We keep getting asked by small machine shops for something that loads their lathes and mills at night, so I want us to build our own six-axis industrial robot arm, bolted to the floor and working behind a fence, indoors and dry. It has to carry 6 kg, gripper included, with the centre of that load up to 100 mm beyond the tool face, and reach 1292 mm from the base axis to the wrist centre. We'd sell about 300 a year. The control cabinet is a separate job: count on 220 V motor drives in there, and have all the arm's wiring end in one plug at the base.

The base should turn through at least 300 degrees. Each of the three main axes should manage at least 110 degrees a second, and each wrist axis 180. Parts go into a chuck, so it should come back to the same spot within 0.1 mm. If the power drops, the arm must stay where it is, and on Monday morning it must still know its position without a homing run.

Grippers bolt on by the ISO 9409-1-40-4-M6 pattern. Our floor plinths have a 300 mm square top with four M16 anchors on a 208 mm square, and the foot has to stay inside that top. Keep the arm under 70 kg, because customers will put it in place with a small workshop hoist. They'll also want to run an air hose to the gripper, so give them somewhere to hold it on the way up to the elbow.

The designer's answer:

**What 6 kg at 1292 mm does to the joints**

The worst pose is the arm straight out and level. I split the reach into 85 mm from axis 1 to axis 2, 528 mm of upper arm and 679 mm of forearm. The tool face lies 133.5 mm beyond the wrist centre and the load another 100. About axis 2 the load alone makes 6 × 9.81 × 1.44 = 85 N m. The arm's own weight adds an estimated 136, so J2 must hold 221 N m. About axis 3 the load makes 54 N m and the total is about 95. At J5 it is 6 × 9.81 × 0.234 = 14 N m, about 15 with the tilting body.

The 0.1 mm target picks the gearing. One arc minute at axis 1 moves the load, 1525 mm out, by 0.44 mm. Planetary gearboxes with a few arc minutes of play are therefore out. J1 and J2 get two-stage cycloidal reducers, and J3 to J6 strain wave units. Each unit brings its own main bearing. J5 alone gets a second one, on the other side of the fork.

**Upper arm beside the forearm**

I could put the upper arm in the forearm's plane, with a forked elbow. That needs a second elbow bearing and leaves the J3 motor no clear place. Instead the upper arm stands 157 mm to the side, and the forearm stays in the plane of axis 1. The price is twist: about 19 kg beyond the elbow, load included, gives 19 × 9.81 × 0.157 = 29 N m in the upper tube, which is little.

The J3 drive could sit low in the turret and work through a link. Motor and reducer weigh 3.15 kg, so J2 would save at most 3.15 × 9.81 × 0.528 = 16 N m. But a link can't follow an elbow that turns 280°. The drive goes on the elbow.

**Six drives**

- J1 and J2: 750 W, 2.39 N m, 126:1. At 80 % efficiency that is 240 N m continuous, and the reducer allows 612 at peak. J2 uses 221 of the 240.
- J3: 400 W, 1.27 N m, 120:1, 114 N m at 75 %, against 95.
- J4: 200 W, 80:1, 34 N m, against about 15 with the wrist bent.
- J5: 100 W, 80:1, 18 N m, against 15.
- J6: 100 W, 50:1, 12 N m, twice what 6 kg takes when held 100 mm off its axis.

J1 carries no weight, only inertia, which I estimate at 32 kg m² stretched out. Its limit comes from further up. A swing of J1 loads the J3 and J4 bearings sideways, and they allow 156 and 187 N m of tilt. The controller therefore holds J1 to 350°/s², or 6.1 rad/s² × 32 = 195 N m, during stops too.

J4 must let the wrist's leads through. A motor in line with it would block the middle and push the leads outside a joint that turns ±170°. So J4 is a hollow unit with a 21 mm bore. Its motor lies beside it in a pod and drives through a 44:44 belt. An acetal sleeve with a 17 mm bore keeps the leads off the spinning input.

J5 has a similar problem with width. A motor in line with its reducer would stand out to 68 + 16 + 109 = 193 mm from the wrist's middle. I lay it across the fork, 105 mm back, with a 30:30 belt, and the cheek ends at 94 mm. J6 is short enough to stand inside the tilting body.

**Castings, tubes and plate**

At 300 a year a die-casting tool has too few shots to earn its keep, and milling these hollow shapes from solid wastes most of the block. The housings and both tubes are sand cast in A356, cored where they are hollow, then machined on their seats. The pedestal is cast iron: its weight loads no joint, and it is the stiffer metal.

The upper tube has a Ø95 neck with a 6.5 mm wall. Even J2's full 612 N m gives only 612,000 / 37,400 mm³ = 16 MPa there, and sand-cast A356-T6 bears about 60 in fatigue. The forearm's neck is Ø78 with a 4.5 mm wall, where J3's 204 N m makes 11 MPa. Strength doesn't set these walls; the foundry and stiffness do. I keep fork, tilting body and forearm thin because their weight hangs on the J4 bearing.

Round adapters and the roll ring are turned from 6061. Covers, strip and floor plate are laser cut, and the connector box, its lid and the pedestal cover are also folded. Motors, reducers, belts, bearings, glands and connectors are bought. The reducers of J1, J2, J3 and J6 are drilled to order by their makers; those of J4 and J5 are stock units.

**Where it stops when software fails**

J1 to J4 have steel stops beyond the working range: ±166°, 122° and −72°, 159° from straight, and ±172°. J5 meets the fork. J1's dog takes 612 N m at 91 mm, or 6.7 kN. J2's sleeve stands on a 68 mm radius and takes the peak plus the arm's weight: (612 + 221) / 0.068 = 12 kN. That is too much for a screw in bending, so the sleeve's spigot passes through a notch in the reducer's flange into the turret, and the screw only keeps it there. In a hit at speed the steel should bend before the casting breaks, and it can be replaced. J1's dog bends from 19 kN, half of what its lug bears; for J2's sleeve that sum is still to be done.

**Twelve cables for six motors**

The cycloidal units have their input gear in the middle, so the loom can't go through J1 or J2. It passes axes 1, 2 and 3 outside, in three corrugated conduits, 970, 950 and 1200 mm long, where the motion needs 880, 850 and 1130. From the elbow on it runs inside. The wrist's leads have 540 mm between clip and rubber disc in which to take J4's twist. Everything ends in one 72-pole connector on the rear box. A strip behind the turret ends in an eye for the customer's hose, and bracket and elbow have threads for hose clips.

**Building it and getting back in**

The arm is built from the floor up: J1 motor and housing into the pedestal, reducer, turret, J2, shoulder, tube, elbow. The wrist is built on the bench and bolted on with its drives in place; its coupling and covers follow. The J4 drive goes in late, through the pod's opening, where its pulley slides into the slack belt in sight. Belts, couplings and the J4 and J5 motors lie under screwed covers. The J1 motor comes out through the foot once the floor plate and the connector box are off, so the robot has to be lifted for that, and then bolted to an open, anchored stand, still to be built, before anyone reaches under it. Three M10 threads in the turret take eye bolts.

**Check against the brief**

- 6 kg, 100 mm out: met on the holding torque of every joint but J2. That one is at 221 of 240 N m, 8 % clear, with 136 of it estimated. Before release the arm's weight must be summed from the finished parts; over 240, J2 needs a larger drive. A long hold in that pose belongs to its brake.
- Reach: met, 85 + 528 + 679 = 1292 mm.
- Base turn: met, 330°.
- Speeds: met axis by axis, at 140, 130 and 170°/s, then 220, 220 and 360. J3 needs 3400 rpm for its 170, above the motor's rated 3000. J1, J2 and J3 may not all run flat out together: the J3 and J4 bearings would see an estimated 274 and 231 N m. At 70 % they are within limits, and the controller must enforce that; J1 and J2 then turn at 98 and 91°/s, so with all three together the 110 is missed. Before release, both bearings must be worked out with all three axes at 110; one that fails needs a larger unit, and J2 must carry its weight.
- 0.1 mm: not shown. At the load it is 0.23 arc minute of J1, and cycloidal units may have up to 1 of lost motion, so programs must come to each chuck from the same side. The 1.2 m of aluminium also grows 0.03 mm a degree. To be tested that way, cold and warm; if it drifts, the controller must correct for heat.
- Holding without power: missed until the J4 and J5 belts and the J3 and J4 bearings are cleared for it. Every motor has a spring brake. J2's must hold 221 / 126 = 1.75 N m; to be tested. J4 and J5 are held only through their belts. A torn belt drops the load, so before release both need a check at peak torque with the maker's safety factor, and a change interval. Brakes that drop at full speed put an estimated 210 N m on the J3 and J4 bearings, more than they allow in normal running. The cabinet's specification therefore asks for a power reserve that feeds controller, drives and brakes for 0.5 s, so that the arm slows first; J1 needs 140 / 350 = 0.4 s. Before release, the makers must clear 210 N m for when that fails.
- Position memory: multi-turn encoders on a lithium cell. They draw 0.2 mA, or 13 mAh in a weekend of 64 hours, and an AA-size cell holds about 2,000: met once it is fitted. A capacitor should bridge 15 minutes for a cell change; to be tested.
- Tool face: met for holes and recess; the rim is 55 mm, 5 wider than the standard's, so grippers that centre on it won't fit. It must come down to 50, with the zero notch moved clear of the M6 thread.
- Plinth: met, a 244 mm foot with Ø18 holes on 208.
- 220 V and one plug: met, with 66 of the 72 poles in use.
- Hose: met as far as the elbow. Beyond that the customer has to strap it.
- Mass: I budgeted 54 kg and the tally comes to about 59. That is over my budget and under the 70 allowed; to be weighed.

The tightest part is the J4 bearing. At J3's peak it sees an estimated 181 of 187 N m, so J3 is held to 180 N m while J1 speeds up or slows. A 3 % margin on an estimate proves little, so the bearing sums due before release must take in this case. The first two conduits also loop out beside the base. The one of them that reaches furthest is 970 mm long and ends 136 and 248 mm from axis 1, so its middle can't stand further out than (970 + 136 + 248) / 2 = 677 mm, and half its thickness adds 17. The installation drawing therefore keeps 700 mm round axis 1 free of machines and tables. The third conduit travels with the elbow. It is 1200 mm long and ends 126 and 172 mm from axis 3, so it can stand out (1200 + 126 + 172) / 2 + 14 = 763 mm from that axis, and the customer's programs must keep it clear of the machines. The model still lacks the stand and the battery board's cell, holder, capacitor and lead sockets. It still has the 55 mm tool rim, and the J2 drive, the J3 and J4 bearings and the J4 and J5 belts as they were chosen before their checks.

design.py (build123d, millimetres) builds the pieces and their assembly, and ends with product, the parts list, where each made piece names the folder of its shop programs. Its other words: bodies: what moves as one, the first standing still; joins: how the copies of a body hold; joints: a tree, each at 0 in the pose drawn; couples: gears, screws, belts and cables; cables: drawn only; order: each copy with the way it comes from, and how far; show: about six seconds of the product at work; stands: false if it is held, hung or bolted down; mounted: what a wall, door or bench holds; yearly: how many are made in a year; spec: the ratings, loads, sizes and flows of such a product; drives: what moves each axis; tools: tool points with their payload; unit: two parts of one bought reducer or screw. Part 1 of 5:

FILE: design.py
"""Six-axis industrial robot arm, 6 kg payload, 1292 mm reach. The forearm points to -y; axis 2 runs along x."""
import functools
import math
from bisect import bisect
from collections import namedtuple
from itertools import accumulate

from build123d import *


# ---------------------------------------------------------------- axes
REACH = 1292
SHOULDER_OFFSET = 85  # axis 1 to axis 2
SHOULDER_HEIGHT = 404
UPPER_ARM = 528
FOREARM = REACH - SHOULDER_OFFSET - UPPER_ARM
ARM_X = -157  # the upper arm stands beside the forearm's plane
Y2, Z2 = -SHOULDER_OFFSET, SHOULDER_HEIGHT
Z3 = Z2 + UPPER_ARM
Y5 = Y2 - FOREARM

# ---------------------------------------------------------------- shop sizes
DRAFT = 1.2
SLOPE = math.tan(math.radians(DRAFT))
STOCK = 2.5  # on cast faces that are machined
OVER = 6  # a cast body runs this far past a machined face before it is trimmed
PLAY = 0.04  # off the diameter of a spigot in an H7 bore
SLIP = 0.1  # the same in a milled bore, or where another piece does the centring
TIGHT = 0.009  # the pressed ring of a ball bearing: k5 on the shaft or N6 in the housing; the other ring slides
LEAD = 0.6  # lead-in chamfer
EDGE_BREAK = 0.5  # on the castings' cut edges that a hand meets
PITCH = {3: 0.5, 4: 0.7, 5: 0.8, 6: 1.0, 8: 1.25, 10: 1.5, 32: 1.5}
CLEAR = {3: 3.4, 4: 4.5, 5: 5.5, 6: 6.6, 8: 9, 10: 11, 16: 18}
SINK = {4: 7.5, 6: 11, 8: 14, 10: 18}  # counterbores
HEAD = {3: 5.5, 4: 7, 5: 8.5, 6: 10, 8: 13, 10: 16}  # ISO 4762
SOCKET = {3: 2.5, 4: 3, 5: 4, 6: 5, 8: 6, 10: 8}
DOWEL, DOWEL_LENGTH = 4, 12
DOWEL_PRESS, DOWEL_SLIP = 0.01, 0.02  # its holes: under size in a housing, over size in a tube
STOP_PRESS = 0.02  # hardened m6 pins stand in holes reamed so far under size
BUFFER_T = 5  # of the stops' rubber pads, 90 Shore A
MARK, MARK_DEPTH = 3, 1.5  # zero marks: a pair across each joint finds the motor's turn, and its encoder the angle within that turn
UP, DOWN = (Align.CENTER, Align.CENTER, Align.MIN), (Align.CENTER, Align.CENTER, Align.MAX)
X, Y, Z = Vector(1, 0, 0), Vector(0, 1, 0), Vector(0, 0, 1)

# A face is a plane whose z points out of the metal; holes and recesses go in against it.
Holes = namedtuple("Holes", "face points kind size d depth through sink")
Recess = namedtuple("Recess", "face d depth lead", defaults=(0,))


def facing(origin, normal, across=None):
    return Plane(origin, x_dir=across or (Y if abs(normal.X) else X), z_dir=normal)


def behind(face, depth=0):
    """The face that looks the other way, so much further in."""
    return Plane(face.origin - face.z_dir * depth, x_dir=face.x_dir, z_dir=-face.z_dir)


def polar(radius, angle):
    return radius * math.cos(math.radians(angle)), radius * math.sin(math.radians(angle))


def circle(d, count, start=0):
    return [polar(d / 2, start + 360 * k / count) for k in range(count)]


def corners(u, v, centre=(0, 0)):
    return [(centre[0] + a * u, centre[1] + b * v) for a, b in ((1, 1), (-1, 1), (-1, -1), (1, -1))]


def clearance(face, points, size, depth, sink=0):
    return Holes(face, points, "clear", size, CLEAR[size], depth, True, sink)


def tapped(face, points, size, depth, through=False):
    return Holes(face, points, "tap", size, size, depth, through, 0)


def reamed(face, points, d, depth, through=False):
    return Holes(face, points, "ream", d, d, depth, through, 0)


def drilled(face, points, d, depth, through=False):
    return Holes(face, points, "drill", d, d, depth, through, 0)


def mark(point, normal, depth=MARK_DEPTH):
    return drilled(facing(point, normal, X if abs(normal.X) < 0.5 else Y), [(0, 0)], MARK, depth)


def drill_depth(holes):
    """How deep the drill's full diameter goes."""
    if holes.through:
        return holes.depth + 0.5
    return holes.depth + {"tap": 2 * PITCH.get(holes.size, 0), "ream": 1}.get(holes.kind, 0)


def drill_size(holes):
    return round({"tap": holes.size - PITCH.get(holes.size, 0), "ream": holes.d - (0.2 if holes.d < 13 else 0.5)}.get(holes.kind, holes.d), 1)


def cut(*features):
    """Holes and recesses, taken from the part that is being built."""
    for f in features:
        if isinstance(f, Recess):
            with Locations(f.face.offset(-f.depth)):
                Cylinder(f.d / 2, f.depth + 0.01, align=UP, mode=Mode.SUBTRACT)
            if f.lead:
                with Locations(f.face.offset(0.01)):
                    Cone(f.d / 2 - 0.1, f.d / 2 + f.lead + 0.01, f.lead + 0.11, align=DOWN, mode=Mode.SUBTRACT)
            continue
        with Locations(f.face.offset(0.5)), Locations(*f.points):
            Cylinder(f.d / 2, f.depth + 0.5 + 0.5 * f.through, align=DOWN, mode=Mode.SUBTRACT)
            if f.kind in ("tap", "ream") and not f.through:
                Cylinder(drill_size(f) / 2, drill_depth(f) + 0.5, align=DOWN, mode=Mode.SUBTRACT)
            if f.sink:
                Cylinder(SINK[f.size] / 2, f.sink + 0.5, align=DOWN, mode=Mode.SUBTRACT)


def gland_thread(face, wall):
    return tapped(face, [(0, 0)], GLAND, wall, through=True)


def gland_seat(face, wall):
    return skim(face, GLAND_BOSS + 4), gland_thread(face, wall)


def skim(face, d):
    """A face machined flat, d across."""
    return Recess(face.offset(2 * OVER), d, 2 * OVER)


def break_rim(face, d):
    """Chamfers the edge of a round face, d across."""
    turn([(d / 2 - EDGE_BREAK - 1, 1), (d / 2 + 1, 1), (d / 2 + 1, -EDGE_BREAK - 1)], Mode.SUBTRACT, face)


def edge_chips(face, shape):
    """What a chamfer takes off the edge of a flat shape on a face."""
    plan = face.offset(-EDGE_BREAK - 1) * Face(shape.outer_wire().offset_2d(1, Kind.INTERSECTION))
    with BuildPart(mode=Mode.PRIVATE) as chips:
        extrude(plan, EDGE_BREAK + 2, dir=face.z_dir)
        extrude(plan if plan.normal_at().dot(face.z_dir) > 0 else -plan, EDGE_BREAK + 2, taper=45, mode=Mode.SUBTRACT)
    return chips.part


def break_mouth(face, shape):
    """Chamfers the mouth of a pocket."""
    extrude(face.offset(-EDGE_BREAK) * shape, EDGE_BREAK + 2, taper=-45, mode=Mode.SUBTRACT)


def spot_faces(holes, d):
    """Flat seats round a set of holes, on cast bosses."""
    return [Recess(facing(holes.face.from_local_coords((*p, STOCK + 1)), holes.face.z_dir), d, STOCK + 1) for p in holes.points]


def broken(points):
    """A profile of (r, z) points; a third number chamfers that corner."""
    out = []
    for before, p, after in zip(points[-1:] + points[:-1], points, points[1:] + points[:1]):
        if len(p) == 2:
            out.append(p)
            continue
        for q in (before, after):
            f = p[2] / math.dist(p[:2], q[:2])
            out.append((p[0] + (q[0] - p[0]) * f, p[1] + (q[1] - p[1]) * f))
    return out


def outline(points):
    """A flat face from (u, v) corners; a third number rounds that corner."""
    with BuildSketch(mode=Mode.PRIVATE) as shape:
        with BuildLine():
            Polyline(*[p[:2] for p in points], close=True)
        make_face()
        for p in points:
            if len(p) == 3:
                fillet(shape.vertices().sort_by_distance((p[0], p[1], 0))[0], p[2])
    face = shape.face()
    return face if face.normal_at().Z > 0 else -face


def slot(middle, centres, wide):
    """A flat face with round ends that lie so far apart along u."""
    with BuildSketch(mode=Mode.PRIVATE) as shape:
        with Locations(middle):
            SlotCenterToCenter(centres, wide)
    return shape.face()


def turn(profile, mode=Mode.ADD, on=Plane.XY):
    """Revolves an (r, z) profile about the z of a plane."""
    revolve(on.location * (Plane.XZ * outline(broken(profile))), Axis(on.origin, on.z_dir), mode=mode)


# ---------------------------------------------------------------- sculpted housings
def section(x, y0, y1, half, n, drop=0, side=0):
    """The outline across X at x: y0 to y1 wide, half high to each side, less the drop toward y1. n: 2 an ellipse, 3 full, 5 nearly square; flat flanks lean in by the draft."""
    y, wide, edges = (y0 + y1) / 2, (y1 - y0) / 2, []
    lean = SLOPE * half * min(n - 2, 1)
    for high in (half, -half):
        turns = [k * math.pi / 400 for k in range(401)]
        rise = [abs(math.sin(t)) ** (2 / n) if 0 < k < 400 else 0 for k, t in enumerate(turns)]
        across = [math.copysign(abs(math.cos(t)) ** (2 / n), math.cos(t)) for t in turns]
        fine = [Vector(x, y + (wide - lean * r) * u, high * r * (1 - drop / half * (u + 1) / 2)) for u, r in zip(across, rise)]
        run = [0, *accumulate((b - a).length for a, b in zip(fine, fine[1:]))]
        spots = [(bisect(run, s := run[-1] * k / 16) - 1, s) for k in range(1, 16)]
        points = [fine[0], *(fine[i] + (fine[i + 1] - fine[i]) * ((s - run[i]) / (run[i + 1] - run[i])) for i, s in spots), fine[-1]]
        ways = [Vector(0, -lean, way * high).normalized() * (run[-1] / 16) for way in (1, -1)]
        edges.append(Edge.make_spline(points, ways, parameters=list(range(17)), scale=False))
    return Wire([edges[0], Edge.make_line((x, y0, 0), (x, y1, 0))] if side else edges)


def even(rows, count=20):
    """Rows at even steps, on curves that pass through the given ones, start level and never overshoot."""
    steps = [b[0] - a[0] for a, b in zip(rows, rows[1:])]
    rates = [[(v - u) / h for u, v in zip(a, b)] for a, b, h in zip(rows, rows[1:], steps)]
    slopes = [[1] + [0] * (len(rows[0]) - 1), *([2 * p * q / (p + q) if p * q > 0 else 0 for p, q in zip(a, b)] for a, b in zip(rates, rates[1:])), rates[-1]]
    out = []
    for i in range(count):
        s, k = i * sum(steps) / (count - 1), 0
        while k < len(steps) - 1 and s > steps[k]:
            s, k = s - steps[k], k + 1
        t, h = s / steps[k], steps[k]
        out.append([(1 + 2 * t) * (1 - t) ** 2 * a + t * (1 - t) ** 2 * h * p + t * t * (3 - 2 * t) * b + t * t * (t - 1) * h * q for a, b, p, q in zip(rows[k], rows[k + 1], slopes[k], slopes[k + 1])])
    return out


def knuckle(rows, way):
    """A ring about the x axis that flows into a neck along way. Rows: (from the axis, x0, x1, half width, fullness, drop)."""
    at = Plane((0, 0, 0), x_dir=way, z_dir=way.cross(X))
    neck = Solid.make_loft([at * section(*r) for r in even(rows)])
    ring = Solid.revolve(at * Face(section(*rows[0], side=1)), 180, Axis((0, 0, 0), -X))
    return neck.fuse(ring)


# ---------------------------------------------------------------- bought drives
# AC servo motors: the flange face is z = 0, the shaft points up, the key lies at +x and the sockets at -y. Plugs: (from, to) behind the flange face.
Servo = namedtuple("Servo", "watts torque frame pilot circle screw flange front rear length cap notch shaft shaft_length key key_length end_screw plugs plug_size plug_amps grams")
SERVO_80 = Servo(750, 2.39, 80, 70, 90, 6, 9, 77, 130, 141, 66, 25.5, 19, 35, 6, 20, 6, ((43, 79), (119, 139)), (16, 13), 15, 3100)
SERVO_60 = Servo(400, 1.27, 60, 50, 70, 4, 6, 69, 108, 121, 58, 20.5, 14, 30, 5, 16, 5, ((35, 69), (104, 126)), (16, 13), 10, 1650)
SERVO_SHORT = SERVO_60._replace(watts=200, torque=0.64, front=51, rear=90, length=103, plugs=((17, 51), (86, 108)), grams=1300)
SERVO_40 = Servo(100, 0.32, 40, 30, 46, 3, 5, 58, 92, 109, 39, 13, 8, 25, 3, 10, 3, ((36, 54), (94, 106)), (12, 7.5), 5, 600)
MOTOR_PILOT, SOCKET_HEIGHT, ENCODER_SOCKET = 3, 4, (8, 7)

# Two-stage cycloidal reducer: its flange seats on z = 0, the output looks up.
# The gear set is that of frame size 25 (245 N m, 612 at start and stop), which is sold 133 across; its maker supplies it in this larger case, and drills case and carrier to order.
CYCLO_RATIO = 126
CYCLO_D, CYCLO_FLANGE, CYCLO_SPIGOT, CYCLO_BELOW = 150, 16, 108, 16
CYCLO_BODY, CYCLO_TOP, CYCLO_OUT, CYCLO_OUT_Z = 116, 37, 100, 42
CYCLO_CIRCLE, CYCLO_SCREWS = 136, 16
CYCLO_HOLES = circle(CYCLO_CIRCLE, CYCLO_SCREWS, 180 / CYCLO_SCREWS)
SLEEVE_AT, SLEEVE_SEAT = CYCLO_HOLES[-2], 14  # at axis 2 this hole is opened out to a notch, in which the stop sleeve stands
CYCLO_OUT_HOLES = [polar(34, side + spread) for side in (0, 180) for spread in (-32, 0, 32)]  # two groups of three M10
CYCLO_PINION, CYCLO_SLEEVE = (5, 17), 30  # height of the first stage; the input gear's seal land
CYCLO_RING, CYCLO_OUT_RING = (114, 2), (24, 2)  # O-rings

# Strain wave units with a crossed roller bearing: the input side's face is z = 0, the output looks up.
# The size 17 unit of axis 5 is a stock one. Those of axes 3 and 6 have stock gear sets, and flanges that their maker drills to order.
Wave = namedtuple("Wave", "size ratio rated peak d flange circle count screw body top out out_z out_circle out_count out_screw pilot ring bore grams")
WAVE_3 = Wave(25, 120, 140, 217, 108, 10, 96, 12, 5, 86, 43, 62, 48, 42, 8, 8, 68, 76, 0, 1500)  # high-torque series; rated: its largest average torque
WAVE_5 = Wave(17, 80, 22, 43, 79, 6, 71, 8, 4, 62, 31, 48, 35, 27, 6, 5, 48, 55, 10, 680)
WAVE_6 = Wave(17, 50, 16, 34, 79, 6, 71, 8, 4, 62, 31, 48, 35, 35, 8, 4, 48, 55, 0, 680)
WAVE_PILOT, WAVE_CORD, WAVE_WEB = 4, 1.5, 13  # pilot's length, O-ring's cord, thickness of the output flange
ADAPTER_LENGTH = 16
Adapter = namedtuple("Adapter", "wave servo d flange hub seal")
ADAPTER_3 = Adapter(WAVE_3, SERVO_60, 112, 6, 80, (14, 24, 6))
ADAPTER_6 = Adapter(WAVE_6, SERVO_40, WAVE_6.d, 3, 62 - PLAY, (8, 16, 6))
ADAPTER_JACKS = tapped(behind(Plane.XY, ADAPTER_3.flange), circle(WAVE_3.circle, 2, 90), 5, ADAPTER_3.flange, through=True)  # to press the J3 motor off its reducer
CYCLO_SEAL = (CYCLO_SLEEVE, 47, 7)

# Hollow strain wave unit of axis 4, stock size 20, closed and greased: its flange seats on z = 0 and the output looks up.
# Its bearing carries 187 N m; forearm and 6 kg put 85 on it at rest, and 181 at the peak of axis 3; for swings of axis 1 see the drives
HOLLOW_RATIO = 80
HOLLOW_D, HOLLOW_FLANGE, HOLLOW_BODY, HOLLOW_BELOW = 95, 8, 74, 25.5
HOLLOW_OUT, HOLLOW_OUT_Z, HOLLOW_RECESS = 62, 19, (31, 2)
HOLLOW_SHAFT, HOLLOW_BORE, HOLLOW_END, HOLLOW_ENDS = 26, 21, 34, (-31.5, 20)
HOLLOW_HOLES = drilled(Plane.XY.offset(HOLLOW_FLANGE), circle(84, 12), 3.5, HOLLOW_FLANGE, through=True)
HOLLOW_OUT_THREADS = tapped(Plane.XY.offset(HOLLOW_OUT_Z), circle(46, 8), 4, 6)
HOLLOW_IN_THREADS = tapped(behind(Plane.XY, -HOLLOW_ENDS[0]), circle(27.5, 6), 3, 4.5)

# HTD 3M belt stages, 1:1
Stage = namedtuple("Stage", "servo teeth centres wide flanges hub hub_d set_screw")
STAGE_4, STAGE_5 = Stage(SERVO_SHORT, 44, 48, 9, 1, 6, 26, 4), Stage(SERVO_40, 30, 105, 6, 2, 4.5, 20, 3)
BELT_PITCH, PITCH_LINE, PULLEY_FLANGE, PULLEY_RIM, TOOTH_GAP, TOOTH_DEPTH, TOOTH_TIP = 3, 0.38, 1, 2, 1.84, 1.28, 0.3

# Corrugated nylon conduits NW 29 and NW 23 with their least bends, and the bore, hexagon and height of their glands, which grip in the corrugations
Conduit = namedtuple("Conduit", "d bore bend throat across high")
WIDE, SLIM = Conduit(34.5, 29, 105, 26, 41, 33), Conduit(28.5, 23, 90, 23, 36, 30)
GLAND, GLAND_BOSS, GLAND_THREAD = 32, 46, 9  # M32 x 1.5
COUPLING, COUPLING_WAYS, COUPLING_SCREW = (30, 26, 12), 7, 3  # in-line connector: length, width and height; its two leads lie so far beside its screw
BOND_SCREW, BOND_THREAD = 4, 9.5  # earth screws

# Cushioned clips: the bundle's diameter, the band's width, the height of the bundle's middle, and the leg with its screw.
Clip = namedtuple("Clip", "d wide high screw_at leg screw")
LOOM_CLIP, LEAD_CLIP, CLIP_GRIP = Clip(15, 12, 9.8, 14.5, 20.5, 5), Clip(10.5, 10, 7.25, 13, 18, 4), 2


def motor_holes(servo):
    return circle(servo.circle, 4, 45)


def wave_holes(wave):
    return circle(wave.circle, wave.count, 180 / wave.count)


def wave_out_holes(wave):
    return circle(wave.out_circle, wave.out_count, 180 / wave.out_count)


def servo_section(servo):
    with BuildSketch(mode=Mode.PRIVATE) as frame:
        Rectangle(servo.frame, servo.frame)
        with Locations(*corners(servo.notch + servo.frame / 4, servo.notch + servo.frame / 4)):
            RectangleRounded(servo.frame / 2, servo.frame / 2, HEAD[servo.screw] / 2, mode=Mode.SUBTRACT)
    return frame.sketch


def socket_places(servo):
    """Faces of the power socket and the encoder socket."""
    return [facing((0, -servo.frame / 2, -(a + b) / 2), -Y, Z) for a, b in servo.plugs]


def plug_length(servo, k):
    """k: 0 the power plug, 1 the encoder's."""
    return servo.plugs[k][1] - servo.plugs[k][0]


def socket_shape(servo, k, grip=0):
    u, v = ((size - grip) / 2 for size in (ENCODER_SOCKET if k else (plug_length(servo, k) - 4, servo.plug_size[0] - 4)))
    return outline([(-u, -v), (u, -v), (u, v - 2), (u - 2, v), (-u, v)])  # one corner off, as a key


def key_z(servo):
    return servo.shaft_length - 1.5 - servo.key_length / 2


def key_place(d, key, z):
    """A parallel key in a shaft of diameter d: 0.6 of its height lies in the shaft."""
    return facing((d / 2 - 0.6 * key, 0, z), X, Z)


def hub_keyway(d, key, z0, z1):
    with Locations((0, 0, z0)):
        Box(d / 2 + 0.4 * key + 0.2, key + 0.02, z1 - z0, align=(Align.MIN, Align.CENTER, Align.MIN), mode=Mode.SUBTRACT)


def make_servo_stator(servo):
    with BuildPart() as stator:
        with BuildSketch():
            RectangleRounded(servo.frame, servo.frame, servo.frame * 0.13)
        extrude(amount=-servo.flange)
        extrude(servo_section(servo), -servo.front)
        Cylinder(servo.pilot / 2 - PLAY / 2, MOTOR_PILOT, align=UP)
        extrude(socket_places(servo)[0].offset(-1) * socket_shape(servo, 0), SOCKET_HEIGHT + 1)
        with Locations((0, 0, -servo.flange - 5)):
            Cylinder(0.27 * servo.frame, servo.front, align=DOWN, mode=Mode.SUBTRACT)
        Hole(servo.shaft / 2 + 0.3)
        cut(clearance(Plane.XY, motor_holes(servo), servo.screw, servo.flange))
    return stator.part


def make_servo_rear(servo):
    """Spring brake, and the encoder under its cap."""
    with BuildPart() as rear:
        extrude(Pos(0, 0, -servo.front) * servo_section(servo), servo.front - servo.rear)
        with BuildSketch(Plane.XY.offset(-servo.rear)):
            with Locations((0, (servo.cap - servo.frame) / 2)):
                Rectangle(servo.cap, servo.cap)
            chamfer(vertices(), servo.cap / 6)
        extrude(amount=servo.rear - servo.length + 2)
        with Locations((0, 0, -servo.rear)):
            Cylinder(0.42 * servo.cap, servo.length - servo.rear, align=DOWN)
        with Locations((0, (servo.cap - servo.frame) / 2, 2 - servo.length)), PolarLocations(0.49 * servo.cap, 4, 26):
            Cylinder(servo.cap / 26, 1.6, align=DOWN)  # heads of the cap's screws
        with Locations((0, 0, -servo.rear)), PolarLocations(0.52 * servo.frame, 4, 60):
            Cylinder(servo.frame / 18, servo.length, align=DOWN, mode=Mode.SUBTRACT)
            Cylinder(servo.frame / 24, 2, align=DOWN)  # heads of the tie bolts
        with Locations((0, 0, -servo.rear)), Locations(*motor_holes(servo)):
            Cylinder(HEAD[servo.screw] / 2 + 0.4, servo.length, align=DOWN, mode=Mode.SUBTRACT)  # way for the mounting screws
        extrude(socket_places(servo)[1].offset(-1) * socket_shape(servo, 1), SOCKET_HEIGHT + 1)
        with Locations((0, 0, -servo.front - 8)):
            Cylinder(0.34 * servo.frame, 5, align=DOWN, mode=Mode.SUBTRACT)
        with Locations((0, 0, -servo.rear + 4)):
            Cylinder(0.3 * servo.frame, 4, align=DOWN, mode=Mode.SUBTRACT)
        with Locations((0, 0, -servo.front)):
            Cylinder(servo.shaft / 2 + 0.3, servo.rear - servo.front, align=DOWN, mode=Mode.SUBTRACT)
    return rear.part


def make_servo_rotor(servo):
    """Shaft, magnets, brake disc and encoder disc."""
    r, drum, brake, code = servo.shaft / 2, 0.27 * servo.frame - 0.4, 0.34 * servo.frame - 1, 0.3 * servo.frame - 1
    top, low, disc, end = -servo.flange - 5.3, -servo.front + 0.3, -servo.front - 8.3, -servo.rear + 3
    with BuildPart() as rotor:
        turn([(0, servo.shaft_length), (r - 0.01, servo.shaft_length, 0.5), (r - 0.01, top), (drum, top), (drum, low), (r, low), (r, disc), (brake, disc), (brake, disc - 4.4),
              (r, disc - 4.4), (r, end), (code, end), (code, end - 2), (0, end - 2)])
        with BuildSketch(key_place(servo.shaft, servo.key, key_z(servo))):
            SlotOverall(servo.key_length, servo.key)
        extrude(amount=servo.key, mode=Mode.SUBTRACT)
        cut(shaft_end_hole(servo))
    return rotor.part


def shaft_end_hole(servo):
    return tapped(Plane.XY.offset(servo.shaft_length), [(0, 0)], servo.end_screw, 2.5 * servo.end_screw + (2 if servo.end_screw > 3 else 0))


def make_plug(servo, k):
    with BuildPart() as plug:
        Box(plug_length(servo, k), *servo.plug_size, align=UP)
        chamfer(plug.edges().group_by(Axis.Z)[-1], 1)
        extrude(socket_shape(servo, k, 0.04), SOCKET_HEIGHT + 0.5, mode=Mode.SUBTRACT)
    return plug.part


def make_key(size, length):
    with BuildPart() as key:
        with BuildSketch():
            SlotOverall(length, size)
        extrude(amount=size)
    return key.part


def ring_groove(face, ring):
    """Face groove for an O-ring (bore, cord): squeezed by a fifth."""
    turn([(ring[0] / 2 - 0.15 * ring[1], 0), (ring[0] / 2 + 1.15 * ring[1], 0), (ring[0] / 2 + 1.15 * ring[1], -0.8 * ring[1]), (ring[0] / 2 - 0.15 * ring[1], -0.8 * ring[1])], Mode.SUBTRACT, face)


def make_o_ring(ring):
    with BuildPart() as seal:
        Torus((ring[0] + ring[1]) / 2, ring[1] / 2)
    return seal.part


CYCLO_OUT_THREADS = tapped(Plane.XY.offset(CYCLO_OUT_Z), CYCLO_OUT_HOLES, 10, 15)


def make_cyclo_case(notched=False):
    bore = CYCLO_OUT / 2 + 0.3
    with BuildPart() as case:
        turn([(bore - 6, -CYCLO_BELOW), (CYCLO_SPIGOT / 2 - PLAY / 2, -CYCLO_BELOW, 1), (CYCLO_SPIGOT / 2 - PLAY / 2, 0), (CYCLO_D / 2, 0, 0.5), (CYCLO_D / 2, CYCLO_FLANGE, 1), (CYCLO_BODY / 2, CYCLO_FLANGE),
              (CYCLO_BODY / 2, CYCLO_TOP, 1), (bore, CYCLO_TOP), (bore, 22), (bore - 3, 22), (bore - 3, 0), (bore, 0), (bore, -11), (bore - 6, -11)])
        cut(clearance(Plane.XY.offset(CYCLO_FLANGE), CYCLO_HOLES, 6, CYCLO_FLANGE))
        ring_groove(behind(Plane.XY), CYCLO_RING)
        if notched:
            with BuildSketch():
                SlotCenterPoint(Vector(SLEEVE_AT) * 1.2, SLEEVE_AT, SLEEVE_SEAT)
            extrude(amount=CYCLO_FLANGE, mode=Mode.SUBTRACT)
    return case.part


def make_cyclo_output():
    """Carrier with its crankshafts, discs and main bearings."""
    r = CYCLO_OUT / 2
    with BuildPart() as carrier:
        turn([(CYCLO_SLEEVE / 2 + 1.5, -CYCLO_BELOW + 1), (r - 6, -CYCLO_BELOW + 1), (r - 6, -10.7), (r, -10.7), (r, -0.3), (r - 3, -0.3), (r - 3, 22.3), (r, 22.3), (r - PLAY / 2, CYCLO_TOP),
              (r - PLAY / 2, CYCLO_OUT_Z, LEAD), (10.5, CYCLO_OUT_Z), (10.5, CYCLO_PINION[0] - 1), (CYCLO_SLEEVE / 2 + 1.5, CYCLO_PINION[0] - 1)])
        cut(CYCLO_OUT_THREADS)
        ring_groove(Plane.XY.offset(CYCLO_OUT_Z), CYCLO_OUT_RING)
    return carrier.part


def gear_seat(stand_off):
    """Where the head of the input gear's screw lies, for a motor whose face is stand_off under the reducer's seat."""
    tip = SERVO_80.shaft_length - stand_off
    return tip + 5 * math.ceil((CYCLO_PINION[1] - 7 - tip - 3) / 5) + 3


def make_cyclo_input(stand_off):
    tip, r = SERVO_80.shaft_length - stand_off, CYCLO_SLEEVE / 2
    with BuildPart() as gear:
        turn([(SERVO_80.shaft / 2, MOTOR_PILOT + 1 - stand_off), (r, MOTOR_PILOT + 1 - stand_off), (r, tip + 5, 1.5), (8, tip + 5), (8, CYCLO_PINION[0]), (10, CYCLO_PINION[0]), (10, CYCLO_PINION[1], 0.5),
              (SINK[6] / 2, CYCLO_PINION[1]), (SINK[6] / 2, gear_seat(stand_off)), (CLEAR[6] / 2, gear_seat(stand_off)), (CLEAR[6] / 2, tip), (SERVO_80.shaft / 2, tip)])
        hub_keyway(SERVO_80.shaft, SERVO_80.key, -stand_off, tip)
    return gear.part


def cup_radius(wave):
    return wave.size * 1.27  # the size is the pitch circle in tenths of an inch


def wave_out_threads(wave):
    return tapped(Plane.XY.offset(wave.out_z), wave_out_holes(wave), wave.out_screw, WAVE_WEB - 0.5, through=True)


def make_wave_case(wave):
    """Circular spline, housing and the crossed roller bearing's outer ring."""
    spline, web = cup_radius(wave) + 0.3, wave.out_z - WAVE_WEB
    with BuildPart() as case:
        turn([(spline, -WAVE_PILOT), (wave.pilot / 2 - PLAY / 2, -WAVE_PILOT, 0.4), (wave.pilot / 2 - PLAY / 2, 0), (wave.d / 2 - PLAY / 2, 0), (wave.d / 2 - PLAY / 2, wave.flange, 0.5), (wave.body / 2 - PLAY / 2, wave.flange),
              (wave.body / 2 - PLAY / 2, web - 5), (wave.body / 2 - 0.4, web - 4.6), (wave.body / 2 - PLAY / 2, web - 4.2), (wave.body / 2 - PLAY / 2, wave.top, 0.5), (wave.out / 2 + 0.3, wave.top),
              (wave.out / 2 + 0.3, web + 6.4), (wave.out / 2 + 3.4, web + 3.3), (max(spline, wave.out / 2) + 0.3, web), (spline + 1.5, web - 1), (spline + 1.5, 10), (spline, 10)])
        with Locations((0, 0, wave.top)), PolarLocations(wave.body / 2 - 3.2, wave.size - wave.size % 4):
            Cylinder(2.4, 1.6, align=UP)  # heads of the bearing's screws
        cut(clearance(Plane.XY.offset(wave.flange), wave_holes(wave), wave.screw, wave.flange))
        ring_groove(behind(Plane.XY), (wave.ring, WAVE_CORD))
    return case.part


def make_wave_output(wave):
    """Flexspline cup on the output flange."""
    cup, web, r = cup_radius(wave), wave.out_z - WAVE_WEB, wave.out / 2 - PLAY / 2
    with BuildPart() as output:
        turn([(cup - 0.8, -3), (cup, -3), (cup, web - 2), (min(cup, r) - 1, web - 2), (min(cup, r) - 1, web + 0.3), (r, web + 0.3), (r + 3, web + 3.3), (r, web + 6.3), (r, wave.out_z, 0.5), (wave.bore / 2, wave.out_z),
              (wave.bore / 2, web), (min(cup, r) - 2, web), (min(cup, r) - 2, web - 2.8), (cup - 0.8, web - 2.8)])
        cut(wave_out_threads(wave))
    return output.part


def generator_top(servo):
    return servo.shaft_length - ADAPTER_LENGTH + 2.5


def make_wave_generator(wave, servo=None):
    """The cam in its thin bearing; without a motor it sits on the wrist's input shaft."""
    cam, bore = cup_radius(wave) - 1.1, servo.shaft / 2 if servo else INPUT_D / 2
    with BuildPart() as generator:
        if servo:
            top, tip, hub = generator_top(servo), servo.shaft_length - ADAPTER_LENGTH, bore + 6
            end = CLEAR[servo.end_screw] / 2
            turn([(bore, -WAVE_PILOT), (hub, -WAVE_PILOT), (hub, -2), (cam, -2, 0.5), (cam, 7, 0.5), (hub, 7), (hub, top, 0.5), (end, top), (end, tip), (bore, tip)])
            hub_keyway(servo.shaft, servo.key, -WAVE_PILOT, tip)
        else:
            low, high = CAP_BEARING_Z + SMALL_BEARING[2], INPUT_COLLAR[0]
            turn([(bore, low), (bore + 1.2, low), (bore + 1.2, -3.5), (bore + 6, -3.5), (bore + 6, -2), (cam, -2, 0.5), (cam, 7, 0.5), (bore + 6, 7), (bore + 6, high), (bore, high)])
            hub_keyway(INPUT_D, SERVO_40.key, low, high)
    return generator.part


def make_hollow_case():
    """Housing, circular spline and the crossed roller bearing's outer ring."""
    body, way, room = HOLLOW_BODY / 2, HOLLOW_SHAFT / 2 + 0.45, HOLLOW_OUT / 2 + 0.45
    with BuildPart() as case:
        turn([(way, -HOLLOW_BELOW), (body, -HOLLOW_BELOW, 0.8), (body, 0), (HOLLOW_D / 2, 0), (HOLLOW_D / 2, HOLLOW_FLANGE), (body, HOLLOW_FLANGE), (body, HOLLOW_OUT_Z - 1, 0.8), (room, HOLLOW_OUT_Z - 1), (room, 2), (way, 2)])
        with Locations((0, 0, -HOLLOW_BELOW)), PolarLocations(0.43 * HOLLOW_BODY, 6, 30):
            Cylinder(2.6, 4, mode=Mode.SUBTRACT)  # sunk screws of its cover
        cut(HOLLOW_HOLES)
    return case.part


def make_hollow_output():
    way = HOLLOW_SHAFT / 2 + 0.45
    with BuildPart() as output:
        turn([(way, 2.3), (HOLLOW_OUT / 2, 2.3, 0.5), (HOLLOW_OUT / 2, HOLLOW_OUT_Z, 0.5), (way, HOLLOW_OUT_Z)])
        cut(Recess(HOLLOW_OUT_THREADS.face, *HOLLOW_RECESS), HOLLOW_OUT_THREADS)
    return output.part


def make_hollow_input():
    (low, high), collar = HOLLOW_ENDS, -HOLLOW_BELOW - 0.4
    with BuildPart() as shaft:
        turn([(HOLLOW_BORE / 2, low), (HOLLOW_END / 2, low), (HOLLOW_END / 2, collar), (HOLLOW_SHAFT / 2, collar), (HOLLOW_SHAFT / 2, high, 0.5), (HOLLOW_BORE / 2, high, 0.5)])
        cut(HOLLOW_IN_THREADS)
    return shaft.part


def pulley_radius(stage):
    return stage.teeth * BELT_PITCH / (2 * math.pi) - PITCH_LINE


def pulley_length(stage):
    return stage.hub + 2 * PULLEY_FLANGE + stage.wide + 1


def toothed(stage):
    """The HTD 3M form: round-bottomed gaps between teeth whose tips are rounded off."""
    r = pulley_radius(stage)
    with BuildSketch(mode=Mode.PRIVATE) as rim:
        Circle(r)
        with PolarLocations(r, stage.teeth):
            SlotOverall(2 * TOOTH_DEPTH, TOOTH_GAP, mode=Mode.SUBTRACT)
        fillet([v for v in vertices() if math.hypot(v.X, v.Y) > r - 0.01], TOOTH_TIP)
    return rim.sketch


def pulley_set_screw(stage):
    return tapped(facing((0, stage.hub_d / 2, stage.hub / 2), Y), [(0, 0)], stage.set_screw, (stage.hub_d - stage.servo.shaft) / 2, through=True)


def oval(r, centres):
    return slot((centres / 2, 0), centres, 2 * r)


def make_pulley(stage):
    """The hub's end lies on z = 0."""
    r, length = pulley_radius(stage), pulley_length(stage)
    with BuildPart() as pulley:
        extrude(Pos(0, 0, stage.hub) * toothed(stage), length - stage.hub)
        with Locations(*[(0, 0, stage.hub), (0, 0, length - PULLEY_FLANGE)][:stage.flanges]):
            Cylinder(r + PULLEY_RIM, PULLEY_FLANGE, align=UP)
        Cylinder(stage.hub_d / 2, stage.hub, align=UP)
        Hole(stage.servo.shaft / 2)
        hub_keyway(stage.servo.shaft, stage.servo.key, 0, length)
        cut(pulley_set_screw(stage))
    return pulley.part


def make_belt(stage):
    """The teeth are drawn on the free runs only."""
    r = pulley_radius(stage)
    with BuildPart() as belt:
        with BuildSketch():
            add(oval(r + PITCH_LINE + 0.8, stage.centres))
            add(oval(r, stage.centres), mode=Mode.SUBTRACT)
            with Locations((stage.centres / 2, 0)), GridLocations(BELT_PITCH, 2 * (r + PITCH_LINE) - 1.3, stage.centres // BELT_PITCH - 5, 2):
                Circle(0.88)
        extrude(amount=stage.wide / 2, both=True)
    return belt.part


def make_seal(size):
    """Rotary shaft seal (shaft, bore, width): the air side lies on z = 0."""
    r, outer, w = size[0] / 2, size[1] / 2, size[2]
    with BuildPart() as seal:
        turn([(r + 1.2, 0), (outer, 0, 0.4), (outer, w, 0.4), (outer - 1.1, w), (outer - 1.1, 1.6), (r + 2, 1.6), (r + 2, w - 0.4), (r + 1.3, w - 0.4), (r, 0.72 * w), (r + 1.2, 1.6)])
    return seal.part


def adapter_profile(a):
    seal_z = MOTOR_PILOT + 0.5 - ADAPTER_LENGTH
    return [(a.wave.pilot / 2, 0, 0.5), (a.d / 2, 0, 0.4), (a.d / 2, -a.flange, 0.5), (a.hub / 2, -a.flange), (a.hub / 2, -ADAPTER_LENGTH, LEAD), (a.servo.pilot / 2, -ADAPTER_LENGTH, 0.5), (a.servo.pilot / 2, seal_z),
            (a.seal[1] / 2, seal_z, 0.5), (a.seal[1] / 2, seal_z + a.seal[2]), (a.seal[1] / 2 - 2, seal_z + a.seal[2]), (a.seal[1] / 2 - 2, -WAVE_PILOT - 0.5), (a.wave.pilot / 2, -WAVE_PILOT - 0.5)]


def adapter_holes(a):
    return (clearance(behind(Plane.XY, a.flange), wave_holes(a.wave), a.wave.screw, a.flange),
            tapped(behind(Plane.XY, ADAPTER_LENGTH), motor_holes(a.servo), a.servo.screw, 1.5 * a.servo.screw + 1.5))


def make_adapter(a, *more_holes):
    """Joins a motor to its strain wave unit; built in the unit's coordinates."""
    with BuildPart() as adapter:
        turn(adapter_profile(a))
        cut(*adapter_holes(a), *more_holes)
    return adapter.part


# ---------------------------------------------------------------- pedestal (origin: axis 1 on the floor)
FOOT, FOOT_Y, FOOT_T, FOOT_R, FOOT_EDGE, FOOT_BOLTS = 244, 11, 18, 20, 1.5, 208
FOOT_RELIEF, FOOT_RELIEF_DEPTH, FOOT_OPENING = 126, 4, 150
PEDESTAL_H, PLATE_D, PLATE_T, PLATE_FLAT, PLATE_ROUND, PLATE_EDGE = 221, 238, 13, -101, 3, 1.5
PLATE_Z = PEDESTAL_H - PLATE_T
WALL_OUT, WALL_IN, FRONT_Y, POST_IN, POST_T, WALL_ROOT, WALL_CORNER = 90, 76, -75, 55, 16, 4, 10
WALL_BACK = [(90, FOOT_T), (-19, 83, 34), (-19, 182, 24), (60, 194, 8), (66, PLATE_Z)]  # rear edge of a side wall, (y, z)
COVER_Z, COVER_BOLTS = 114, (64.5, 56)
COVER_BOLT_Z = 120
J1_HUB = 122
BUTTON_D, BUTTON_T, BUTTON_Z = 18, 4, 215
BOX_BOLTS = [(58, 62), (58, 120), (-4, 120), (-4, 90)]
BOND_AT = (54, 91)  # the pedestal's earth screw, inside the box
RING_DOWEL, RING_DOWEL_LENGTH, RING_DOWEL_DEPTH, RING_DOWEL_Y = 8, 20, 8, -85  # clocks the J1 housing under its stop lug, and takes that lug's blow
PEDESTAL_TOP, PEDESTAL_UNDER = Plane.XY.offset(PEDESTAL_H), behind(Plane.XY)
PEDESTAL_BORE = Recess(PEDESTAL_TOP, J1_HUB, PLATE_T + 1, LEAD)
PEDESTAL_THREADS = tapped(PEDESTAL_TOP, CYCLO_HOLES, 6, PLATE_T, through=True)
ANCHOR_HOLES = clearance(PEDESTAL_UNDER, corners(FOOT_BOLTS / 2, FOOT_BOLTS / 2, (0, -FOOT_Y)), 16, FOOT_T + 1)
ANCHOR_MOUTHS = [Recess(facing((x, -y, FOOT_T), Z), ANCHOR_HOLES.d, 1, LEAD) for x, y in ANCHOR_HOLES.points]
BOX_THREADS = tapped(PEDESTAL_UNDER.offset(-FOOT_RELIEF_DEPTH), [(x, -y) for x, y in (*BOX_BOLTS, BOND_AT)], 4, FOOT_T - FOOT_RELIEF_DEPTH, through=True)
FLOOR_PLATE_THREADS = tapped(BOX_THREADS.face, [(x, y - FOOT_Y) for x, y in circle(FOOT_BOLTS, 4)], 4, 8)
PEDESTAL_DOWEL = reamed(PEDESTAL_TOP, [(0, RING_DOWEL_Y)], RING_DOWEL - STOP_PRESS, RING_DOWEL_DEPTH)
COVER_THREADS = tapped(facing((0, FRONT_Y, COVER_BOLT_Z), -Y), corners(*COVER_BOLTS), 5, 10.5)
BUTTON_THREAD = tapped(facing((0, PLATE_FLAT, BUTTON_Z), -Y), [(0, 0)], 5, 7)


def wall_outline(reach=0):
    """A side wall in (y, z); reach runs it on into the foot and the top plate."""
    low, high = WALL_BACK[0], WALL_BACK[-1]
    lean = (low[0] - WALL_BACK[1][0]) / (WALL_BACK[1][1] - low[1])
    return outline([(FRONT_Y, FOOT_T - reach), (low[0] + lean * reach, FOOT_T - reach), *WALL_BACK[1:-1], (high[0] + reach * 0.4, PLATE_Z + reach), (FRONT_Y, PLATE_Z + reach)])


def wall_corners():
    """What rounding takes off the front corners of the side walls."""
    centre, edge = (WALL_OUT - WALL_CORNER, FRONT_Y + WALL_CORNER), WALL_CORNER + 2
    with BuildSketch(mode=Mode.PRIVATE) as slivers:
        with Locations(centre):
            Rectangle(edge, edge, align=(Align.MIN, Align.MAX))
            Circle(WALL_CORNER, mode=Mode.SUBTRACT)
        mirror(about=Plane.YZ)
    return slivers.sketch


def plate_outline():
    with BuildSketch(mode=Mode.PRIVATE) as plate:
        Circle(PLATE_D / 2)
        with Locations((0, PLATE_FLAT)):
            Rectangle(PLATE_D, PLATE_D, align=(Align.CENTER, Align.MAX), mode=Mode.SUBTRACT)
    return plate.face()


def wall_roots():
    """The fillets in which the side walls meet the foot and the top plate; they run on round the front corners."""
    corner = Vector(WALL_OUT - WALL_CORNER, FRONT_Y + WALL_CORNER)
    with BuildSketch(Plane.XZ.offset(-corner.Y), mode=Mode.PRIVATE) as coves:
        for z, way in ((FOOT_T, 1), (PLATE_Z, -1)):
            with Locations((WALL_OUT, z)):
                Rectangle(2 * WALL_ROOT, 2 * WALL_ROOT)
            with Locations((WALL_OUT + WALL_ROOT, z + way * WALL_ROOT)):
                Circle(WALL_ROOT, mode=Mode.SUBTRACT)
    with BuildPart(mode=Mode.PRIVATE) as roots:
        extrude(coves.sketch, FOOT, dir=Y)
        extrude(Plane.YZ * wall_outline(WALL_ROOT), FOOT, both=True, mode=Mode.INTERSECT)
        revolve(coves.sketch, Axis(corner, -Z), 90)
        extrude(coves.sketch.rotate(Axis(corner, -Z), 90), corner.X - POST_IN, dir=-X)
        mirror(about=Plane.YZ)
    return roots.part


@functools.cache
def pedestal_frame():
    with BuildPart() as frame:
        with BuildSketch():
            with Locations((0, FOOT_Y)):
                RectangleRounded(FOOT, FOOT, FOOT_R)
            Circle(FOOT_OPENING / 2, mode=Mode.SUBTRACT)
        extrude(amount=FOOT_T)
        chamfer(frame.faces().sort_by(Axis.Z)[-1].outer_wire().edges(), FOOT_EDGE)
        with BuildPart() as plate:
            extrude(Pos(0, 0, PLATE_Z) * plate_outline(), PLATE_T)
            fillet(plate.edges().group_by(Axis.Z)[-1], PLATE_ROUND)
            chamfer(plate.edges().group_by(Axis.Z)[0], PLATE_EDGE)
        for side in (1, -1):
            extrude(Plane.YZ.offset(side * WALL_IN) * wall_outline(), side * (WALL_OUT - WALL_IN))
        extrude(Pos(0, 0, FOOT_T) * wall_corners(), PLATE_Z - FOOT_T, dir=Z, mode=Mode.SUBTRACT)
        with Locations(*[(side * (WALL_IN + POST_IN) / 2, FRONT_Y + POST_T / 2, FOOT_T) for side in (1, -1)]):
            Box(WALL_IN - POST_IN, POST_T, PLATE_Z - FOOT_T, align=UP)
        fillet([e for e in frame.edges().filter_by(Axis.Z) if math.dist((abs(e.center().X), e.center().Y), (WALL_IN, FRONT_Y + POST_T)) < 0.1], WALL_ROOT)
        add(wall_roots())
    return frame.part


def make_pedestal():
    with BuildPart() as pedestal:
        add(pedestal_frame())
        with Locations((0, FOOT_Y)):  # it stands on four pads
            Box(FOOT_RELIEF, FOOT + 2, 2 * FOOT_RELIEF_DEPTH, mode=Mode.SUBTRACT)
            Box(FOOT + 2, FOOT_RELIEF, 2 * FOOT_RELIEF_DEPTH, mode=Mode.SUBTRACT)
        cut(PEDESTAL_BORE, PEDESTAL_THREADS, PEDESTAL_DOWEL, ANCHOR_HOLES, *ANCHOR_MOUTHS, BOX_THREADS, FLOOR_PLATE_THREADS, COVER_THREADS, BUTTON_THREAD)
    return pedestal.part


FLOOR_PLATE_T, FLOOR_PLATE_GAP = 1.5, 1
FLOOR_PLATE_HOLES = clearance(Plane.XY.offset(FLOOR_PLATE_T), FLOOR_PLATE_THREADS.points, 4, FLOOR_PLATE_T)


def make_floor_plate():
    """Lies in the reliefs between the pads, and closes the foot's opening."""
    long, wide = FOOT - 2 * FLOOR_PLATE_GAP, FOOT_RELIEF - 2 * FLOOR_PLATE_GAP
    with BuildPart() as plate:
        with BuildSketch():
            with Locations((0, -FOOT_Y)):
                Rectangle(long, wide)
                Rectangle(wide, long)
            fillet(vertices(), FLOOR_PLATE_GAP)
        extrude(amount=FLOOR_PLATE_T)
        cut(FLOOR_PLATE_HOLES)
    return plate.part


BUTTON_PROFILE = [(CLEAR[5] / 2, 0), (BUTTON_D / 2, 0), (BUTTON_D / 2, BUTTON_T, 0.5), (5.6, BUTTON_T), (CLEAR[5] / 2, BUTTON_T - 5.6 + CLEAR[5] / 2)]


def make_zero_button():
    with BuildPart() as button:
        turn(BUTTON_PROFILE)
    return button.part


# ---------------------------------------------------------------- J1 housing (origin: the reducer's seat)
RING_D, RING_BORE, RING_TOP, RING_FLOOR = 167, 153, 30, 5
RING_LUG, LUG_ROOT = (24, 97), 3  # the stop lug: its width and how far it reaches; its root fillets
J1_SEAT_Z = PEDESTAL_H + RING_FLOOR
J1_STAND_OFF = 44
J1_SEAL_Z = MOTOR_PILOT + 1 + CYCLO_SEAL[2] + 1 - J1_STAND_OFF
RING_PROFILE = [(RING_D / 2, -RING_FLOOR), (J1_HUB / 2 - SLIP / 2, -RING_FLOOR), (J1_HUB / 2 - SLIP / 2, -J1_STAND_OFF, 1), (SERVO_80.pilot / 2, -J1_STAND_OFF, LEAD), (SERVO_80.pilot / 2, MOTOR_PILOT + 1 - J1_STAND_OFF),
                (CYCLO_SEAL[1] / 2, MOTOR_PILOT + 1 - J1_STAND_OFF, LEAD), (CYCLO_SEAL[1] / 2, J1_SEAL_Z), (19, J1_SEAL_Z), (19, -CYCLO_BELOW - 6), (CYCLO_SPIGOT / 2, -CYCLO_BELOW - 6), (CYCLO_SPIGOT / 2, 0, LEAD),
                (RING_BORE / 2, 0), (RING_BORE / 2, RING_TOP, LEAD), (RING_D / 2, RING_TOP)]
RING_HOLES = clearance(behind(Plane.XY, RING_FLOOR), CYCLO_HOLES, 6, RING_FLOOR)
RING_MOTOR_THREADS = tapped(behind(Plane.XY, J1_STAND_OFF), motor_holes(SERVO_80), 6, 13)
OUTLET_R = 47  # old grease leaves beside the motor while new is pumped in
RING_OUTLET = tapped(RING_MOTOR_THREADS.face, [(0, OUTLET_R)], 6, 10)
RING_OUTLET_WAY = drilled(RING_OUTLET.face, RING_OUTLET.points, 5, J1_STAND_OFF - CYCLO_BELOW - 6, through=True)
RING_DOWEL_HOLE = drilled(RING_HOLES.face, [(0, -RING_DOWEL_Y)], RING_DOWEL + SLIP, RING_DOWEL_LENGTH - RING_DOWEL_DEPTH + 1)
RING_MARK = mark((0, -RING_LUG[1], RING_TOP - 5), -Y)


def ring_outline(grow=0):
    half, reach = RING_LUG[0] / 2 + grow, RING_LUG[1] + grow
    with BuildSketch(mode=Mode.PRIVATE) as plan:
        Circle(RING_D / 2 + grow)
        add(outline([(-half, 0), (-half, -reach, 2 + grow), (half, -reach, 2 + grow), (half, 0)]))
        fillet([v for v in vertices() if v.Y < 0 and abs(math.hypot(v.X, v.Y) - RING_D / 2 - grow) < 0.01 and abs(abs(v.X) - half) < 0.01], LUG_ROOT - grow)
    return plan.face()


def make_j1_housing():
    with BuildPart() as housing:
        with BuildSketch(Plane.XY.offset(-RING_FLOOR)):
            add(ring_outline())
            Circle(RING_D / 2 - 2, mode=Mode.SUBTRACT)
        extrude(amount=RING_FLOOR + RING_TOP)
        turn(RING_PROFILE)
        cut(RING_HOLES, RING_MOTOR_THREADS, RING_OUTLET, RING_OUTLET_WAY, RING_DOWEL_HOLE, RING_MARK)
    return housing.part

# ---------------------------------------------------------------- turret (origin: axis 1, on the disc's underside)
TURRET_Z = J1_SEAT_Z + RING_TOP + 2
DISC_D, DISC_T, DISC_EDGE = 192, 14, 1
T2 = Z2 - TURRET_Z  # axis 2 above the origin
UPRIGHT_R, UPRIGHT_FACE, UPRIGHT_BACK, UPRIGHT_TOE, UPRIGHT_EDGE = 80, -84, -44, -116, 2
UPRIGHT_HEEL = Y2 + UPRIGHT_R
RIB, RIB_Y, POCKET_FLOOR, POCKET_SILL = 8, -75, -52, 23
FLARE = [(UPRIGHT_BACK + 1, T2 - 8), (-16, 61), (19, 17)]  # edge of the gussets, (x, z)
BUTTRESS_Y, BUTTRESS_LOW, BUTTRESS_HIGH = 41, 36, 78
PLINTH_R, PLINTH_H = 78, 30
PAD, PAD_R, PAD_X, DOME_X = 82, 6, -1, -32
ZERO_PAD = (92, -30, -10, 25)  # 3 more than the x of its tip, y from, y to, height
NIPPLE_AT, NIPPLE_H = (-16, Y2 - 12), 40
STRIP_W, STRIP_T, STRIP_SEAT, STRIP_FROM, STRIP_BOLTS = 30, 5, 17, 47, [(0, 55), (0, 71)]
J2_SEAT_X = UPRIGHT_FACE + CYCLO_FLANGE
J2_STAND_OFF = PAD_X - J2_SEAT_X
J1_OUT = J1_SEAT_Z + CYCLO_OUT_Z - TURRET_Z
OUT_GRIP = 18  # under the heads of the M10 screws
TURRET_UNDER = behind(Plane.XY)
TURRET_FRONT = facing((UPRIGHT_FACE, Y2, T2), -X, -Y)
TURRET_PAD = facing((PAD_X, Y2, T2), X)
J1_OUT_HOLES = [(y, x) for x, y in CYCLO_OUT_HOLES]
TURRET_J1 = (Recess(TURRET_UNDER, CYCLO_BODY + 4, J1_OUT - 3), Recess(TURRET_UNDER.offset(3 - J1_OUT), CYCLO_OUT, 3, LEAD))
TURRET_BOLTS = clearance(Plane.XY.offset(PLINTH_H + 1), J1_OUT_HOLES, 10, PLINTH_H + 1 - J1_OUT, sink=PLINTH_H + 1 - J1_OUT - OUT_GRIP)
TURRET_NIPPLE_SEAT = Recess(facing((0, 5, PLINTH_H + 1), Z), SINK[8], 3)
TURRET_NIPPLE_1 = tapped(TURRET_NIPPLE_SEAT.face.offset(-3), [(0, 0)], 6, 8)
TURRET_GREASE_1 = drilled(TURRET_NIPPLE_1.face, [(0, 0)], 5, PLINTH_H - 2 - J1_OUT, through=True)
TURRET_JACKS_1 = tapped(TURRET_UNDER.offset(-J1_OUT), circle(68, 2, 20), 6, PLINTH_H + 1 - J1_OUT, through=True)  # to press the turret off its carrier
# Stop of axis 1: a steel dog, sunk into an ear at the rear of the disc, meets the housing's lug with a rubber buffer on each flank.
# The dog's leg springs back from the drive's peak, 7 kN, and bends from 19 kN, half of what the lug bears; 5 mm of bending take the 88 J of a hit at speed, after which it is renewed
DOG_STOP, DOG_Y, DOG_WIDE, DOG_BOLTS, DOG_SINK, DOG_PROUD, DOG_DOWN = 166, 96, 20, 48, 8, 1.5, 33
BUFFER = (12, 30)
DOG_EAR_Y, DOG_EAR_R, DOG_EAR_FLANK, DOG_EAR_FROM, DOG_EAR_H, DOG_GRIP = 112, 15, 52, 70, 22, 11
DOG_POINTS = [(side * DOG_BOLTS / 2, DOG_Y) for side in (1, -1)]
DOG_THREADS = tapped(Plane.XY.offset(DOG_SINK), DOG_POINTS, 8, DOG_SINK + DOG_PROUD, through=True)
TURRET_DOG_BOLTS = clearance(Plane.XY.offset(DOG_EAR_H + 1), DOG_POINTS, 8, DOG_EAR_H + 1 - DOG_SINK, sink=DOG_EAR_H + 1 - DOG_SINK - DOG_GRIP)
# Three M10 eye bolts lift the robot, folded to J2 -30 and J3 50 degrees; they are taken out afterwards
EYE_SEATS = [Recess(facing(p, Z), 25, 4, lead) for p, lead in (((-60, Y2, T2 + UPRIGHT_R + 1), 3), ((-33, 57, PLINTH_H + 1), 1.2), ((56, 22, PLINTH_H + 1), 3))]
RING_EYE, *PLINTH_EYES = [tapped(seat.face.offset(-seat.depth), [(0, 0)], 10, 17) for seat in EYE_SEATS]
RING_EYE_CORE = Recess(RING_EYE.face, drill_size(RING_EYE), drill_depth(RING_EYE))  # its floor is flat, with no drill point: the grease of the J2 reducer lies under it
TURRET_MARKS = (mark((0, -DISC_D / 2, 4), -Y), mark((UPRIGHT_FACE + 6, Y2, T2 + UPRIGHT_R), Z))  # axes 1 and 2
TURRET_J2 = (Recess(TURRET_FRONT.offset(0.5), CYCLO_D + 2, CYCLO_FLANGE + 0.5), Recess(TURRET_FRONT.offset(-CYCLO_FLANGE), CYCLO_SPIGOT, CYCLO_BELOW + 3, LEAD))
TURRET_THREADS = tapped(TURRET_FRONT.offset(-CYCLO_FLANGE), [p for p in CYCLO_HOLES if p != SLEEVE_AT], 6, 11)
SLEEVE_DEPTH = 10  # the stop sleeve's spigot goes on through the reducer's flange into the turret
TURRET_SLEEVE_SEAT = Recess(facing(TURRET_THREADS.face.from_local_coords((*SLEEVE_AT, 0)), -X), SLEEVE_SEAT, SLEEVE_DEPTH + 0.5)
TURRET_SLEEVE_THREAD = tapped(TURRET_SLEEVE_SEAT.face.offset(-TURRET_SLEEVE_SEAT.depth), [(0, 0)], 6, 10.5)
TURRET_JACKS_2 = tapped(TURRET_THREADS.face, circle(CYCLO_CIRCLE, 2), 6, 30, through=True)  # to press the reducer out of its seat
TURRET_MOTOR = (Recess(TURRET_PAD, SERVO_80.pilot, MOTOR_PILOT + 1, LEAD), Recess(TURRET_PAD.offset(-MOTOR_PILOT - 1), CYCLO_SEAL[1], CYCLO_SEAL[2] + 1, LEAD), Recess(TURRET_PAD, 38, J2_STAND_OFF - CYCLO_BELOW))
TURRET_MOTOR_THREADS = tapped(TURRET_PAD, motor_holes(SERVO_80), 6, 13)
TURRET_NIPPLE_2 = tapped(Plane.XY.offset(T2 + NIPPLE_H), [NIPPLE_AT], 6, 8)
TURRET_GREASE_2 = drilled(TURRET_NIPPLE_2.face, TURRET_NIPPLE_2.points, 5, NIPPLE_H - 10, through=True)
TURRET_NIPPLE_PAD = Recess(facing((*NIPPLE_AT, T2 + NIPPLE_H + 4), Z), SINK[8], 4)
STRIP_MOUTH = Plane.XY.offset(PLINTH_H + 1 - (STRIP_W / 2 - UPRIGHT_BACK) * SLOPE)  # the plinth's top on the seat's lower side
STRIP_THREADS = tapped(Plane.XY.offset(STRIP_SEAT), STRIP_BOLTS, 5, STRIP_SEAT, through=True)


def upright_outline(inset=0):
    """The ring round axis 2 on its sloping front wall, in (y, z)."""
    toe = Vector(UPRIGHT_TOE - Y2, DISC_T - T2)
    angle = math.degrees(math.atan2(toe.Y, toe.X) - math.acos(UPRIGHT_R / toe.length))
    touch = Vector(Y2, T2) + Vector(polar(UPRIGHT_R, angle))
    with BuildSketch(mode=Mode.PRIVATE) as shape:
        with BuildLine():
            Polyline(touch, (UPRIGHT_TOE, DISC_T), (UPRIGHT_TOE, -2 * OVER), (UPRIGHT_HEEL, -2 * OVER), (UPRIGHT_HEEL, T2))
            ThreePointArc((UPRIGHT_HEEL, T2), (Y2, T2 + UPRIGHT_R), touch)
        make_face()
        if inset:
            offset(amount=-inset, kind=Kind.INTERSECTION)
    return shape.face() if shape.face().normal_at().Z > 0 else -shape.face()


def dog_ear(grow=0):
    """The corners of the ear, whose flanks run out into the disc's rim."""
    y, (x0, y0) = DOG_EAR_Y + grow, polar(DISC_D / 2 + grow, 90 - DOG_EAR_FLANK)
    x = x0 - (y - y0) / math.tan(math.radians(DOG_EAR_FLANK))
    return [(x0, y0), (x, y, DOG_EAR_R), (-x, y, DOG_EAR_R), (-x0, y0)]


def disc_outline(grow=0):
    ear = dog_ear(grow)
    with BuildSketch(mode=Mode.PRIVATE) as disc:
        with BuildLine():
            FilletPolyline(*[p[:2] for p in ear], radius=DOG_EAR_R + grow)
            ThreePointArc(ear[-1], (0, -DISC_D / 2 - grow), ear[0])
        make_face()
    return disc.face() if disc.face().normal_at().Z > 0 else -disc.face()


def dog_flange(play=0):
    return slot((0, DOG_Y), DOG_BOLTS, DOG_WIDE + play)


def dog_leg():
    """Its flanks lie flat on the lug's, a buffer's thickness away, when the turret stands at its stop."""
    lean = math.radians(180 - DOG_STOP)
    half = [(y * math.tan(lean) - (RING_LUG[0] / 2 + BUFFER_T) / math.cos(lean), y) for y in (DOG_Y - DOG_WIDE / 2, DOG_Y + DOG_WIDE / 2)]
    return [*half, *[(-x, y) for x, y in reversed(half)]]


def turret_pockets():
    """The two cells between the front wall, the rib and the rear wall, under the ring."""
    with BuildSketch(mode=Mode.PRIVATE) as cells:
        add(upright_outline(RIB))
        with Locations((Y2, (T2 + POCKET_SILL) / 2 - 25)):
            Rectangle(200, T2 - POCKET_SILL - 50, mode=Mode.INTERSECT)
        with Locations((Y2, T2)):
            Circle(UPRIGHT_R + 2, mode=Mode.SUBTRACT)
        with Locations((RIB_Y, 0)):
            Rectangle(RIB, 2 * T2, mode=Mode.SUBTRACT)
        fillet(vertices(), 2.5)
    return [f if f.normal_at().Z > 0 else -f for f in cells.faces()]


def turret_layer(plan, high):
    """A flat part of the casting; its top falls away to both sides of the parting."""
    ridge = [(UPRIGHT_BACK - 160, high - 160 * SLOPE), (UPRIGHT_BACK, high), (UPRIGHT_BACK + 160, high - 160 * SLOPE), (UPRIGHT_BACK + 160, -20), (UPRIGHT_BACK - 160, -20)]
    with BuildPart(mode=Mode.PRIVATE) as layer:
        extrude(Pos(0, 0, -2 * OVER) * plan, high + 2 * OVER, dir=Z)
        extrude(Plane.XZ * outline(ridge), 150, both=True, mode=Mode.INTERSECT)
    return layer.part


def disc_bevel(high, rim):
    """What the pattern leaves off the upper edge of the disc or its ear, so that the milled rim ends in a chamfer."""
    with BuildPart(mode=Mode.PRIVATE) as bevel:
        for side, keep in ((1, Keep.TOP), (-1, Keep.BOTTOM)):
            top = Pos(UPRIGHT_BACK, 0, high) * Rot(0, side * DRAFT, 0) * Pos(-UPRIGHT_BACK, 0, -DISC_EDGE - OVER)
            with BuildPart():
                extrude(top * outline(corners(DISC_D, DISC_D)), 2 * OVER)
                extrude(top * rim, 2 * OVER, taper=45, mode=Mode.SUBTRACT)
                split(bisect_by=Plane.YZ.offset(UPRIGHT_BACK), keep=keep)
    return bevel.part


def toe_outline(grow=0):
    """The upright and its gusset from below, where they stand out over the disc's rim."""
    left, right = UPRIGHT_FACE - grow, FLARE[-1][0] + grow
    front = [(x, UPRIGHT_TOE - grow + abs(x - UPRIGHT_BACK) * SLOPE) for x in (left, UPRIGHT_BACK, right)]
    return outline([(left, 0), (*front[0], UPRIGHT_EDGE + grow), *front[1:], (right, 0)])


def toe_chips():
    with BuildPart(mode=Mode.PRIVATE) as edge:
        add(edge_chips(TURRET_UNDER.offset(-DISC_T), toe_outline().mirror(Plane.XZ)))
        Cylinder(DISC_D / 2 + 1, 2 * DISC_T, align=UP, mode=Mode.SUBTRACT)
    return edge.part


def pad_outline():
    """The motor pad's finished face."""
    fall = (PAD_X - UPRIGHT_BACK) * SLOPE
    return outline([(*p, PAD_R - fall) for p in corners(PAD / 2 + 1 - fall, PAD / 2 + 1 - fall)])
